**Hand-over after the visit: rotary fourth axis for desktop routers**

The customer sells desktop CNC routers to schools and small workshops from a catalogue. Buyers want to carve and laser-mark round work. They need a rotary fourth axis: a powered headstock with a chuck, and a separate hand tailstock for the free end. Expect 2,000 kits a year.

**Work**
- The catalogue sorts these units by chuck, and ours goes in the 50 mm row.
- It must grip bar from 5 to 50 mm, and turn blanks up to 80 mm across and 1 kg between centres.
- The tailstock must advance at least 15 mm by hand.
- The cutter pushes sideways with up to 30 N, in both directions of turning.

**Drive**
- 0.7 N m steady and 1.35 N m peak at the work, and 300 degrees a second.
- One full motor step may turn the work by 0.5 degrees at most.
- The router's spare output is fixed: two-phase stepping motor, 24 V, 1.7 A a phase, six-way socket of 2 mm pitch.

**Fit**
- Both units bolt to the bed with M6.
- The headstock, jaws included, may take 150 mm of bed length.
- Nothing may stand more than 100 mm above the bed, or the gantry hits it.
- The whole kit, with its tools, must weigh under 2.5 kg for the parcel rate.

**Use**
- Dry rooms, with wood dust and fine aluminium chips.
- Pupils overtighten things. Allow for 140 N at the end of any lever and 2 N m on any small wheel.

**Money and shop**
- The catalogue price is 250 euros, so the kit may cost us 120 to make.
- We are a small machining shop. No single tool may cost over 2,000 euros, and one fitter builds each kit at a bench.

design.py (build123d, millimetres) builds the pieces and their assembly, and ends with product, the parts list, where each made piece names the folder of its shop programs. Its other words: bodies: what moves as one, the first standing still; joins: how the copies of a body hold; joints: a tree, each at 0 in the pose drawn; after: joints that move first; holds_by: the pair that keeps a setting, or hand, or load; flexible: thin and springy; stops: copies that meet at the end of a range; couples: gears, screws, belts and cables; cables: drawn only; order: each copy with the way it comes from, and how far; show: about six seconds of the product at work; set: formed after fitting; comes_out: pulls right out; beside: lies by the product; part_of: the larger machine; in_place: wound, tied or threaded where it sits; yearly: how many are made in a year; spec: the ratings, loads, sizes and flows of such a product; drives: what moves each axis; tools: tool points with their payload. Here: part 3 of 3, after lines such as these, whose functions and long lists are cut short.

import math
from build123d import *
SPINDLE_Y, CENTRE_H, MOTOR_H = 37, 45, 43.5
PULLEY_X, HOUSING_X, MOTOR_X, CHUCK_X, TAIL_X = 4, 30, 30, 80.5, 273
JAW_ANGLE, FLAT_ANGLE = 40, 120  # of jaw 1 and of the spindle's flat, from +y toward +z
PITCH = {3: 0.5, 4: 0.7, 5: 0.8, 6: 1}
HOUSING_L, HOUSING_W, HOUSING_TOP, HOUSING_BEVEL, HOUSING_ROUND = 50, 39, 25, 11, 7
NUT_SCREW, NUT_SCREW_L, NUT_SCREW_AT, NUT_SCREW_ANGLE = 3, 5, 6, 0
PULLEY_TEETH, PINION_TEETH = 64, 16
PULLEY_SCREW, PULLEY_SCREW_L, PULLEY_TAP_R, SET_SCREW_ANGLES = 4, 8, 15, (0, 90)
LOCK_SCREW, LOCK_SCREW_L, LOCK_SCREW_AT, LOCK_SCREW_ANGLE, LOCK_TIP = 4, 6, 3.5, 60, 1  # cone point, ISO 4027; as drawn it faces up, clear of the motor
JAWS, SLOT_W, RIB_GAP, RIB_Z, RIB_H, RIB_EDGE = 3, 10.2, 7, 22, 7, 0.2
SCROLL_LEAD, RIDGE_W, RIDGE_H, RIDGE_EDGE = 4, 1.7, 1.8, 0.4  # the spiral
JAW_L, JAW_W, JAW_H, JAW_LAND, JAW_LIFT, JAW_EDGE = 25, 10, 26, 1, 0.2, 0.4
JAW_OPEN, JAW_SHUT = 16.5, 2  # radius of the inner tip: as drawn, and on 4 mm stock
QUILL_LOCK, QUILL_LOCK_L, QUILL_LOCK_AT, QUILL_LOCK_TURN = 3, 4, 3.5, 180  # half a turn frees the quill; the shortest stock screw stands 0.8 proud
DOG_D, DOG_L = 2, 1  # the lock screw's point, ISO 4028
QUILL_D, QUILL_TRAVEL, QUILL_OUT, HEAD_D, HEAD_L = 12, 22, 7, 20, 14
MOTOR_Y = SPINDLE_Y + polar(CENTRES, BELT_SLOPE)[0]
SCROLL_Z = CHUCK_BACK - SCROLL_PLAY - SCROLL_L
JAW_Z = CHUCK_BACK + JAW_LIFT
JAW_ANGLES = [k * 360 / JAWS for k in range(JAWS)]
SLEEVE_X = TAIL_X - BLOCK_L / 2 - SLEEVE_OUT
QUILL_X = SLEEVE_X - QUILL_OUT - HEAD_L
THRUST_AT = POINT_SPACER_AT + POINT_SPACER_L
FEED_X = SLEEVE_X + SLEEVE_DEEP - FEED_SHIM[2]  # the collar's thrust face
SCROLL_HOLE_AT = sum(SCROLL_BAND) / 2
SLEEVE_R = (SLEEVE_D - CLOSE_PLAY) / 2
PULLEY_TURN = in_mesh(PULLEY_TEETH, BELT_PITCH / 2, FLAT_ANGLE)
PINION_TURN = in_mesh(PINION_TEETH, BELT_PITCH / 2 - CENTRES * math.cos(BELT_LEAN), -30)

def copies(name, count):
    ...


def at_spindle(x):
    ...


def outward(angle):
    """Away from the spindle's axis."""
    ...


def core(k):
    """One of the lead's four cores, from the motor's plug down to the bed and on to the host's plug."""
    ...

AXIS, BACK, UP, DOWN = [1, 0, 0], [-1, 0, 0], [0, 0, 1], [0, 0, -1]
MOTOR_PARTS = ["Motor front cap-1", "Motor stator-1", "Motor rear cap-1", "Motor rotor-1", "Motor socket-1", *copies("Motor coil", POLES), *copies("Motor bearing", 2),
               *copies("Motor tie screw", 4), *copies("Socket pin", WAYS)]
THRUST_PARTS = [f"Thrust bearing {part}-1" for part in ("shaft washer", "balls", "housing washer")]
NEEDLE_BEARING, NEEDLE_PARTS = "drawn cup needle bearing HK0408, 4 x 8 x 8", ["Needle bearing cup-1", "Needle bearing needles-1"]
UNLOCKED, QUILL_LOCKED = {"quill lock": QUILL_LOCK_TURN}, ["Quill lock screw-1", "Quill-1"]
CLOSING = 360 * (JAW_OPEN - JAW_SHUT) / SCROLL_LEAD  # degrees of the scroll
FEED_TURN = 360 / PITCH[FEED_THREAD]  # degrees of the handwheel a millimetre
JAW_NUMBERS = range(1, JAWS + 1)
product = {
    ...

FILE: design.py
    # Scroll and handwheel lock themselves. Their ranges are the working strokes: turned on, the jaws and the quill wind out
    "joints": [
        {"name": "spindle", "type": "hinge", "on": "frame", "moves": "spindle", "at": at_spindle(HOUSING_X + HOUSING_L / 2), "axis": AXIS},
        {"name": "motor", "type": "hinge", "on": "frame", "moves": "rotor", "at": [MOTOR_X, MOTOR_Y, MOTOR_H], "axis": AXIS},
        {"name": "scroll", "type": "hinge", "on": "spindle", "moves": "scroll", "at": at_spindle(CHUCK_X + SCROLL_Z + SCROLL_HOLE_AT), "axis": AXIS, "range": [0, CLOSING]},
        *[{"name": f"jaw {n}", "type": "slide", "on": "spindle", "moves": f"jaw {n}", "at": at_spindle(CHUCK_X + RIB_Z + RIB_H / 2), "axis": outward(JAW_ANGLE + angle),
           "range": [JAW_SHUT - JAW_OPEN, 0], "comes_out": True} for n, angle in zip(JAW_NUMBERS, JAW_ANGLES)],
        {"name": "quill lock", "type": "screw", "on": "frame", "moves": "quill lock", "at": [SLEEVE_X + QUILL_LOCK_AT, SPINDLE_Y, CENTRE_H + SLEEVE_R], "axis": UP,
         "pitch": PITCH[QUILL_LOCK], "range": [0, 360 * (QUILL_LOCK_L - DOG_L) / PITCH[QUILL_LOCK]], "comes_out": True},
        {"name": "handwheel", "type": "hinge", "on": "frame", "moves": "handwheel", "at": at_spindle(FEED_X), "axis": AXIS, "range": [0, QUILL_TRAVEL * FEED_TURN],
         "after": UNLOCKED, "holds_by": ["Wave washer-1", "Handwheel-1"]},
        {"name": "quill", "type": "slide", "on": "frame", "moves": "quill", "at": at_spindle(TAIL_X), "axis": BACK, "range": [0, QUILL_TRAVEL], "comes_out": True,
         "after": UNLOCKED, "holds_by": QUILL_LOCKED},
        {"name": "point", "type": "hinge", "on": "quill", "moves": "point", "at": at_spindle(QUILL_X + THRUST_AT), "axis": AXIS},
    ],
    "stops": [{"joint": "quill", "at": 0, "between": ["Quill-1", "Sleeve-1"]}, {"joint": "quill lock", "at": 0, "between": QUILL_LOCKED}],
    "couples": [
        {"follows": "motor", "drive": "spindle", "ratio": PULLEY_TEETH / PINION_TEETH, "between": ["Small pulley-1", "Large pulley-1"], "belt": "Belt-1"},
        *[{"follows": f"jaw {n}", "drive": "scroll", "ratio": -SCROLL_LEAD / 360, "between": [f"Jaw {n}-1", "Scroll-1"]} for n in JAW_NUMBERS],
        {"follows": "quill", "drive": "handwheel", "ratio": 1 / FEED_TURN, "between": ["Quill-1", "Feed screw-1"]},
    ],
    # 0.65 N m holding at 1.7 A through 4:1, less the belt's loss; half of that in steady work
    "drives": [{"joint": "spindle", "by": ["Motor stator-1", "Motor rotor-1"], "rated": 1.25, "peak": 2.5, "speed": 300, "brake": False}],
    "tools": [{"on": "Chuck body-1", "at": at_spindle(CHUCK_X + JAW_Z + JAW_H), "payload_kg": 1}],
    # Supply: the host router's A-axis chopper driver, 24 V, set to the motor's rated 1.7 A a phase; the host's stop button cuts that driver's supply.
    # Motor: phase A on ways 1 and 4, phase B on ways 3 and 6 of its socket, through the four cores of the lead (AWG 24, plugs 2 A). No brake, encoder or sensor.
    "cables": [core(k) for k in range(4)],  # the lead is long enough to reach the host's board and is drawn short
    "order": [
        {"put": ["Housing-1"]},
        {"put": ["Bore circlip-1"], "from": BACK, "travel": 15},
        {"put": ["Bore circlip-2"], "from": AXIS, "travel": 15},
        {"group": "spindle with bearing", "steps": [{"put": ["Spindle-1"]}, {"put": ["Spindle bearing outer ring-2", "Spindle bearing inner ring-2"], "from": BACK, "travel": 80}]},
        {"put": ["@spindle with bearing"], "from": AXIS, "travel": 85},
        {"put": ["Spindle bearing outer ring-1", "Spindle bearing inner ring-1"], "from": BACK, "travel": 40},
        {"put": copies("Housing dowel", 2), "from": DOWN, "travel": 12},
        {"put": ["Base-1"], "from": DOWN, "travel": 12},
        {"put": copies("Housing screw", 4), "from": DOWN, "travel": 25},
        {"put": ["Spindle nut-1"], "from": BACK, "travel": 35},  # run up until the spindle drags 0.02 N m, which is a light preload
        {"put": ["Nut lock screw-1", "Nut lock screw tip-1"], "from": outward(NUT_SCREW_ANGLE), "travel": 15},
        {"group": "large pulley", "steps": [{"put": ["Large pulley-1"]}, {"put": ["Large pulley flange-1"], "from": AXIS, "travel": 6}]},
        {"put": ["@large pulley"], "from": BACK, "travel": 22},  # set screws and motor screws go in with thread locker
        *[{"put": [f"Large pulley screw-{k + 1}"], "from": outward(PULLEY_TURN + angle), "travel": 30} for k, angle in enumerate(SET_SCREW_ANGLES)],
        {"group": "small pulley", "steps": [{"put": ["Small pulley-1"]}, {"put": ["Small pulley flange-1"], "from": BACK, "travel": 8}]},
        {"group": "drive", "steps": [
            {"put": MOTOR_PARTS},
            {"put": ["Motor bracket-1"], "from": BACK, "travel": 25},
            {"put": copies("Motor screw", 4), "from": BACK, "travel": 30},
            {"put": ["@small pulley"], "from": BACK, "travel": 20},
            *[{"put": [f"Small pulley screw-{k + 1}"], "from": outward(PINION_TURN + angle), "travel": 12} for k, angle in enumerate(SET_SCREW_ANGLES)]]},
        {"put": ["@drive"], "from": UP, "travel": 70},
        {"put": ["Belt-1"], "in_place": "wound"},  # endless: looped over both flanges with the bracket slid in, then drawn taut
        {"put": copies("Bracket washer", 3), "from": DOWN, "travel": 10},
        {"put": copies("Bracket screw", 3), "from": DOWN, "travel": 20},
        {"put": ["Belt cover-1"], "from": UP, "travel": 75},
        {"put": copies("Cover screw", 2), "from": UP, "travel": 15},

        {"group": "chuck", "steps": [
            {"put": ["Chuck body-1"]},
            {"put": ["Scroll-1"], "from": BACK, "travel": 25},
            {"put": ["Scroll circlip-1"], "from": BACK, "travel": 12},
            *[{"put": [f"Jaw {n}-1"], "from": outward(JAW_ANGLE + angle), "travel": 15} for n, angle in zip(JAW_NUMBERS, JAW_ANGLES)]]},  # wound in, then ground as a set
        {"put": ["@chuck"], "from": AXIS, "travel": 22},  # screwed on with thread locker to 15 N m, by a lever against a key in the spindle's nose
        {"put": ["Chuck lock screw-1"], "from": outward(JAW_ANGLE + LOCK_SCREW_ANGLE), "travel": 20},
        {"put": ["Lead plug-1"], "from": [0, 1, 0], "travel": 12},
        {"put": ["Lead plug-2"], "from": UP, "travel": 10},
        {"group": "point with bearings", "steps": [
            {"put": ["Point-1"]},
            {"put": ["Point bearing outer ring-1", "Point bearing inner ring-1"], "from": AXIS, "travel": 22},
            {"put": ["Bearing spacer-1"], "from": AXIS, "travel": 17},
            {"put": THRUST_PARTS, "from": AXIS, "travel": 16}]},
        {"group": "live centre", "steps": [
            {"put": ["Quill-1"]},
            {"put": NEEDLE_PARTS, "from": BACK, "travel": 24},
            {"put": ["@point with bearings"], "from": BACK, "travel": 24},
            {"put": ["Point snap ring-1"], "from": BACK, "travel": 16}]},
        {"group": "sleeve", "steps": [{"put": ["Sleeve-1"]}, {"put": ["Quill key-1"], "from": UP, "travel": 6}]},
        {"group": "tailstock", "steps": [
            {"put": ["Tail block-1"]},
            {"put": copies("Block dowel", 2), "from": DOWN, "travel": 12},
            {"put": ["Tail base-1"], "from": DOWN, "travel": 12},
            {"put": copies("Block screw", 2), "from": DOWN, "travel": 25},
            {"put": ["@sleeve"], "from": BACK, "travel": 45},
            {"put": copies("Clamp screw", 2), "from": [0, -1, 0], "travel": 30},  # tightened to 2 N m
            {"put": ["Thrust washer-1"], "from": BACK, "travel": 45},
            {"put": ["Feed screw-1"], "from": BACK, "travel": 60},
            {"put": ["Wave washer-1"], "from": AXIS, "travel": 15},
            {"put": ["Handwheel-1"], "from": AXIS, "travel": 15},
            {"put": ["Handwheel pin-1"], "from": UP, "travel": 20},
            {"put": ["@live centre"], "from": BACK, "travel": 42},  # drawn in by the handwheel
            {"put": ["Quill lock screw-1"], "from": UP, "travel": 15}]},
        {"put": ["@tailstock"], "from": UP, "travel": 70},
        {"put": copies("Chuck lever", 2), "from": UP, "travel": 20},
    ],
    "show": [
        {"move": {"scroll": 0.75 * CLOSING, **UNLOCKED}, "seconds": 1.3},
        {"move": {"handwheel": 0.6 * QUILL_TRAVEL * FEED_TURN}, "seconds": 1.2},
        {"move": {"quill lock": 0}, "seconds": 0.3},
        {"move": {"spindle": 360, "point": 360}, "seconds": 2, "steady": True},
        {"move": {"spindle": 270, "point": 270}, "seconds": 0.6},
        {"move": UNLOCKED, "seconds": 0.3},
        {"move": {"scroll": 0, "handwheel": 0}, "seconds": 1},
    ],
    "beside": copies("Chuck lever", 2),
    "part_of": "desktop CNC router",  # both units stand free here; in work, M6 bolts hold their bases on the router's bed
    "spec": {"grams": 2390, "volts": 24,  # the whole kit, with its tools and bed bolts
             "loads": [{"on": "Chuck body-1", "newtons": 30, "way": [0, 1, 0]}, {"on": "Point-1", "newtons": 1700, "way": AXIS}, {"joint": "spindle", "newton_metres": 1.35},
                       {"joint": "scroll", "newton_metres": 11.5}, {"joint": "handwheel", "newton_metres": 2}]},  # a hand's full force on a lever and on the wheel, which gives the point's thrust
}
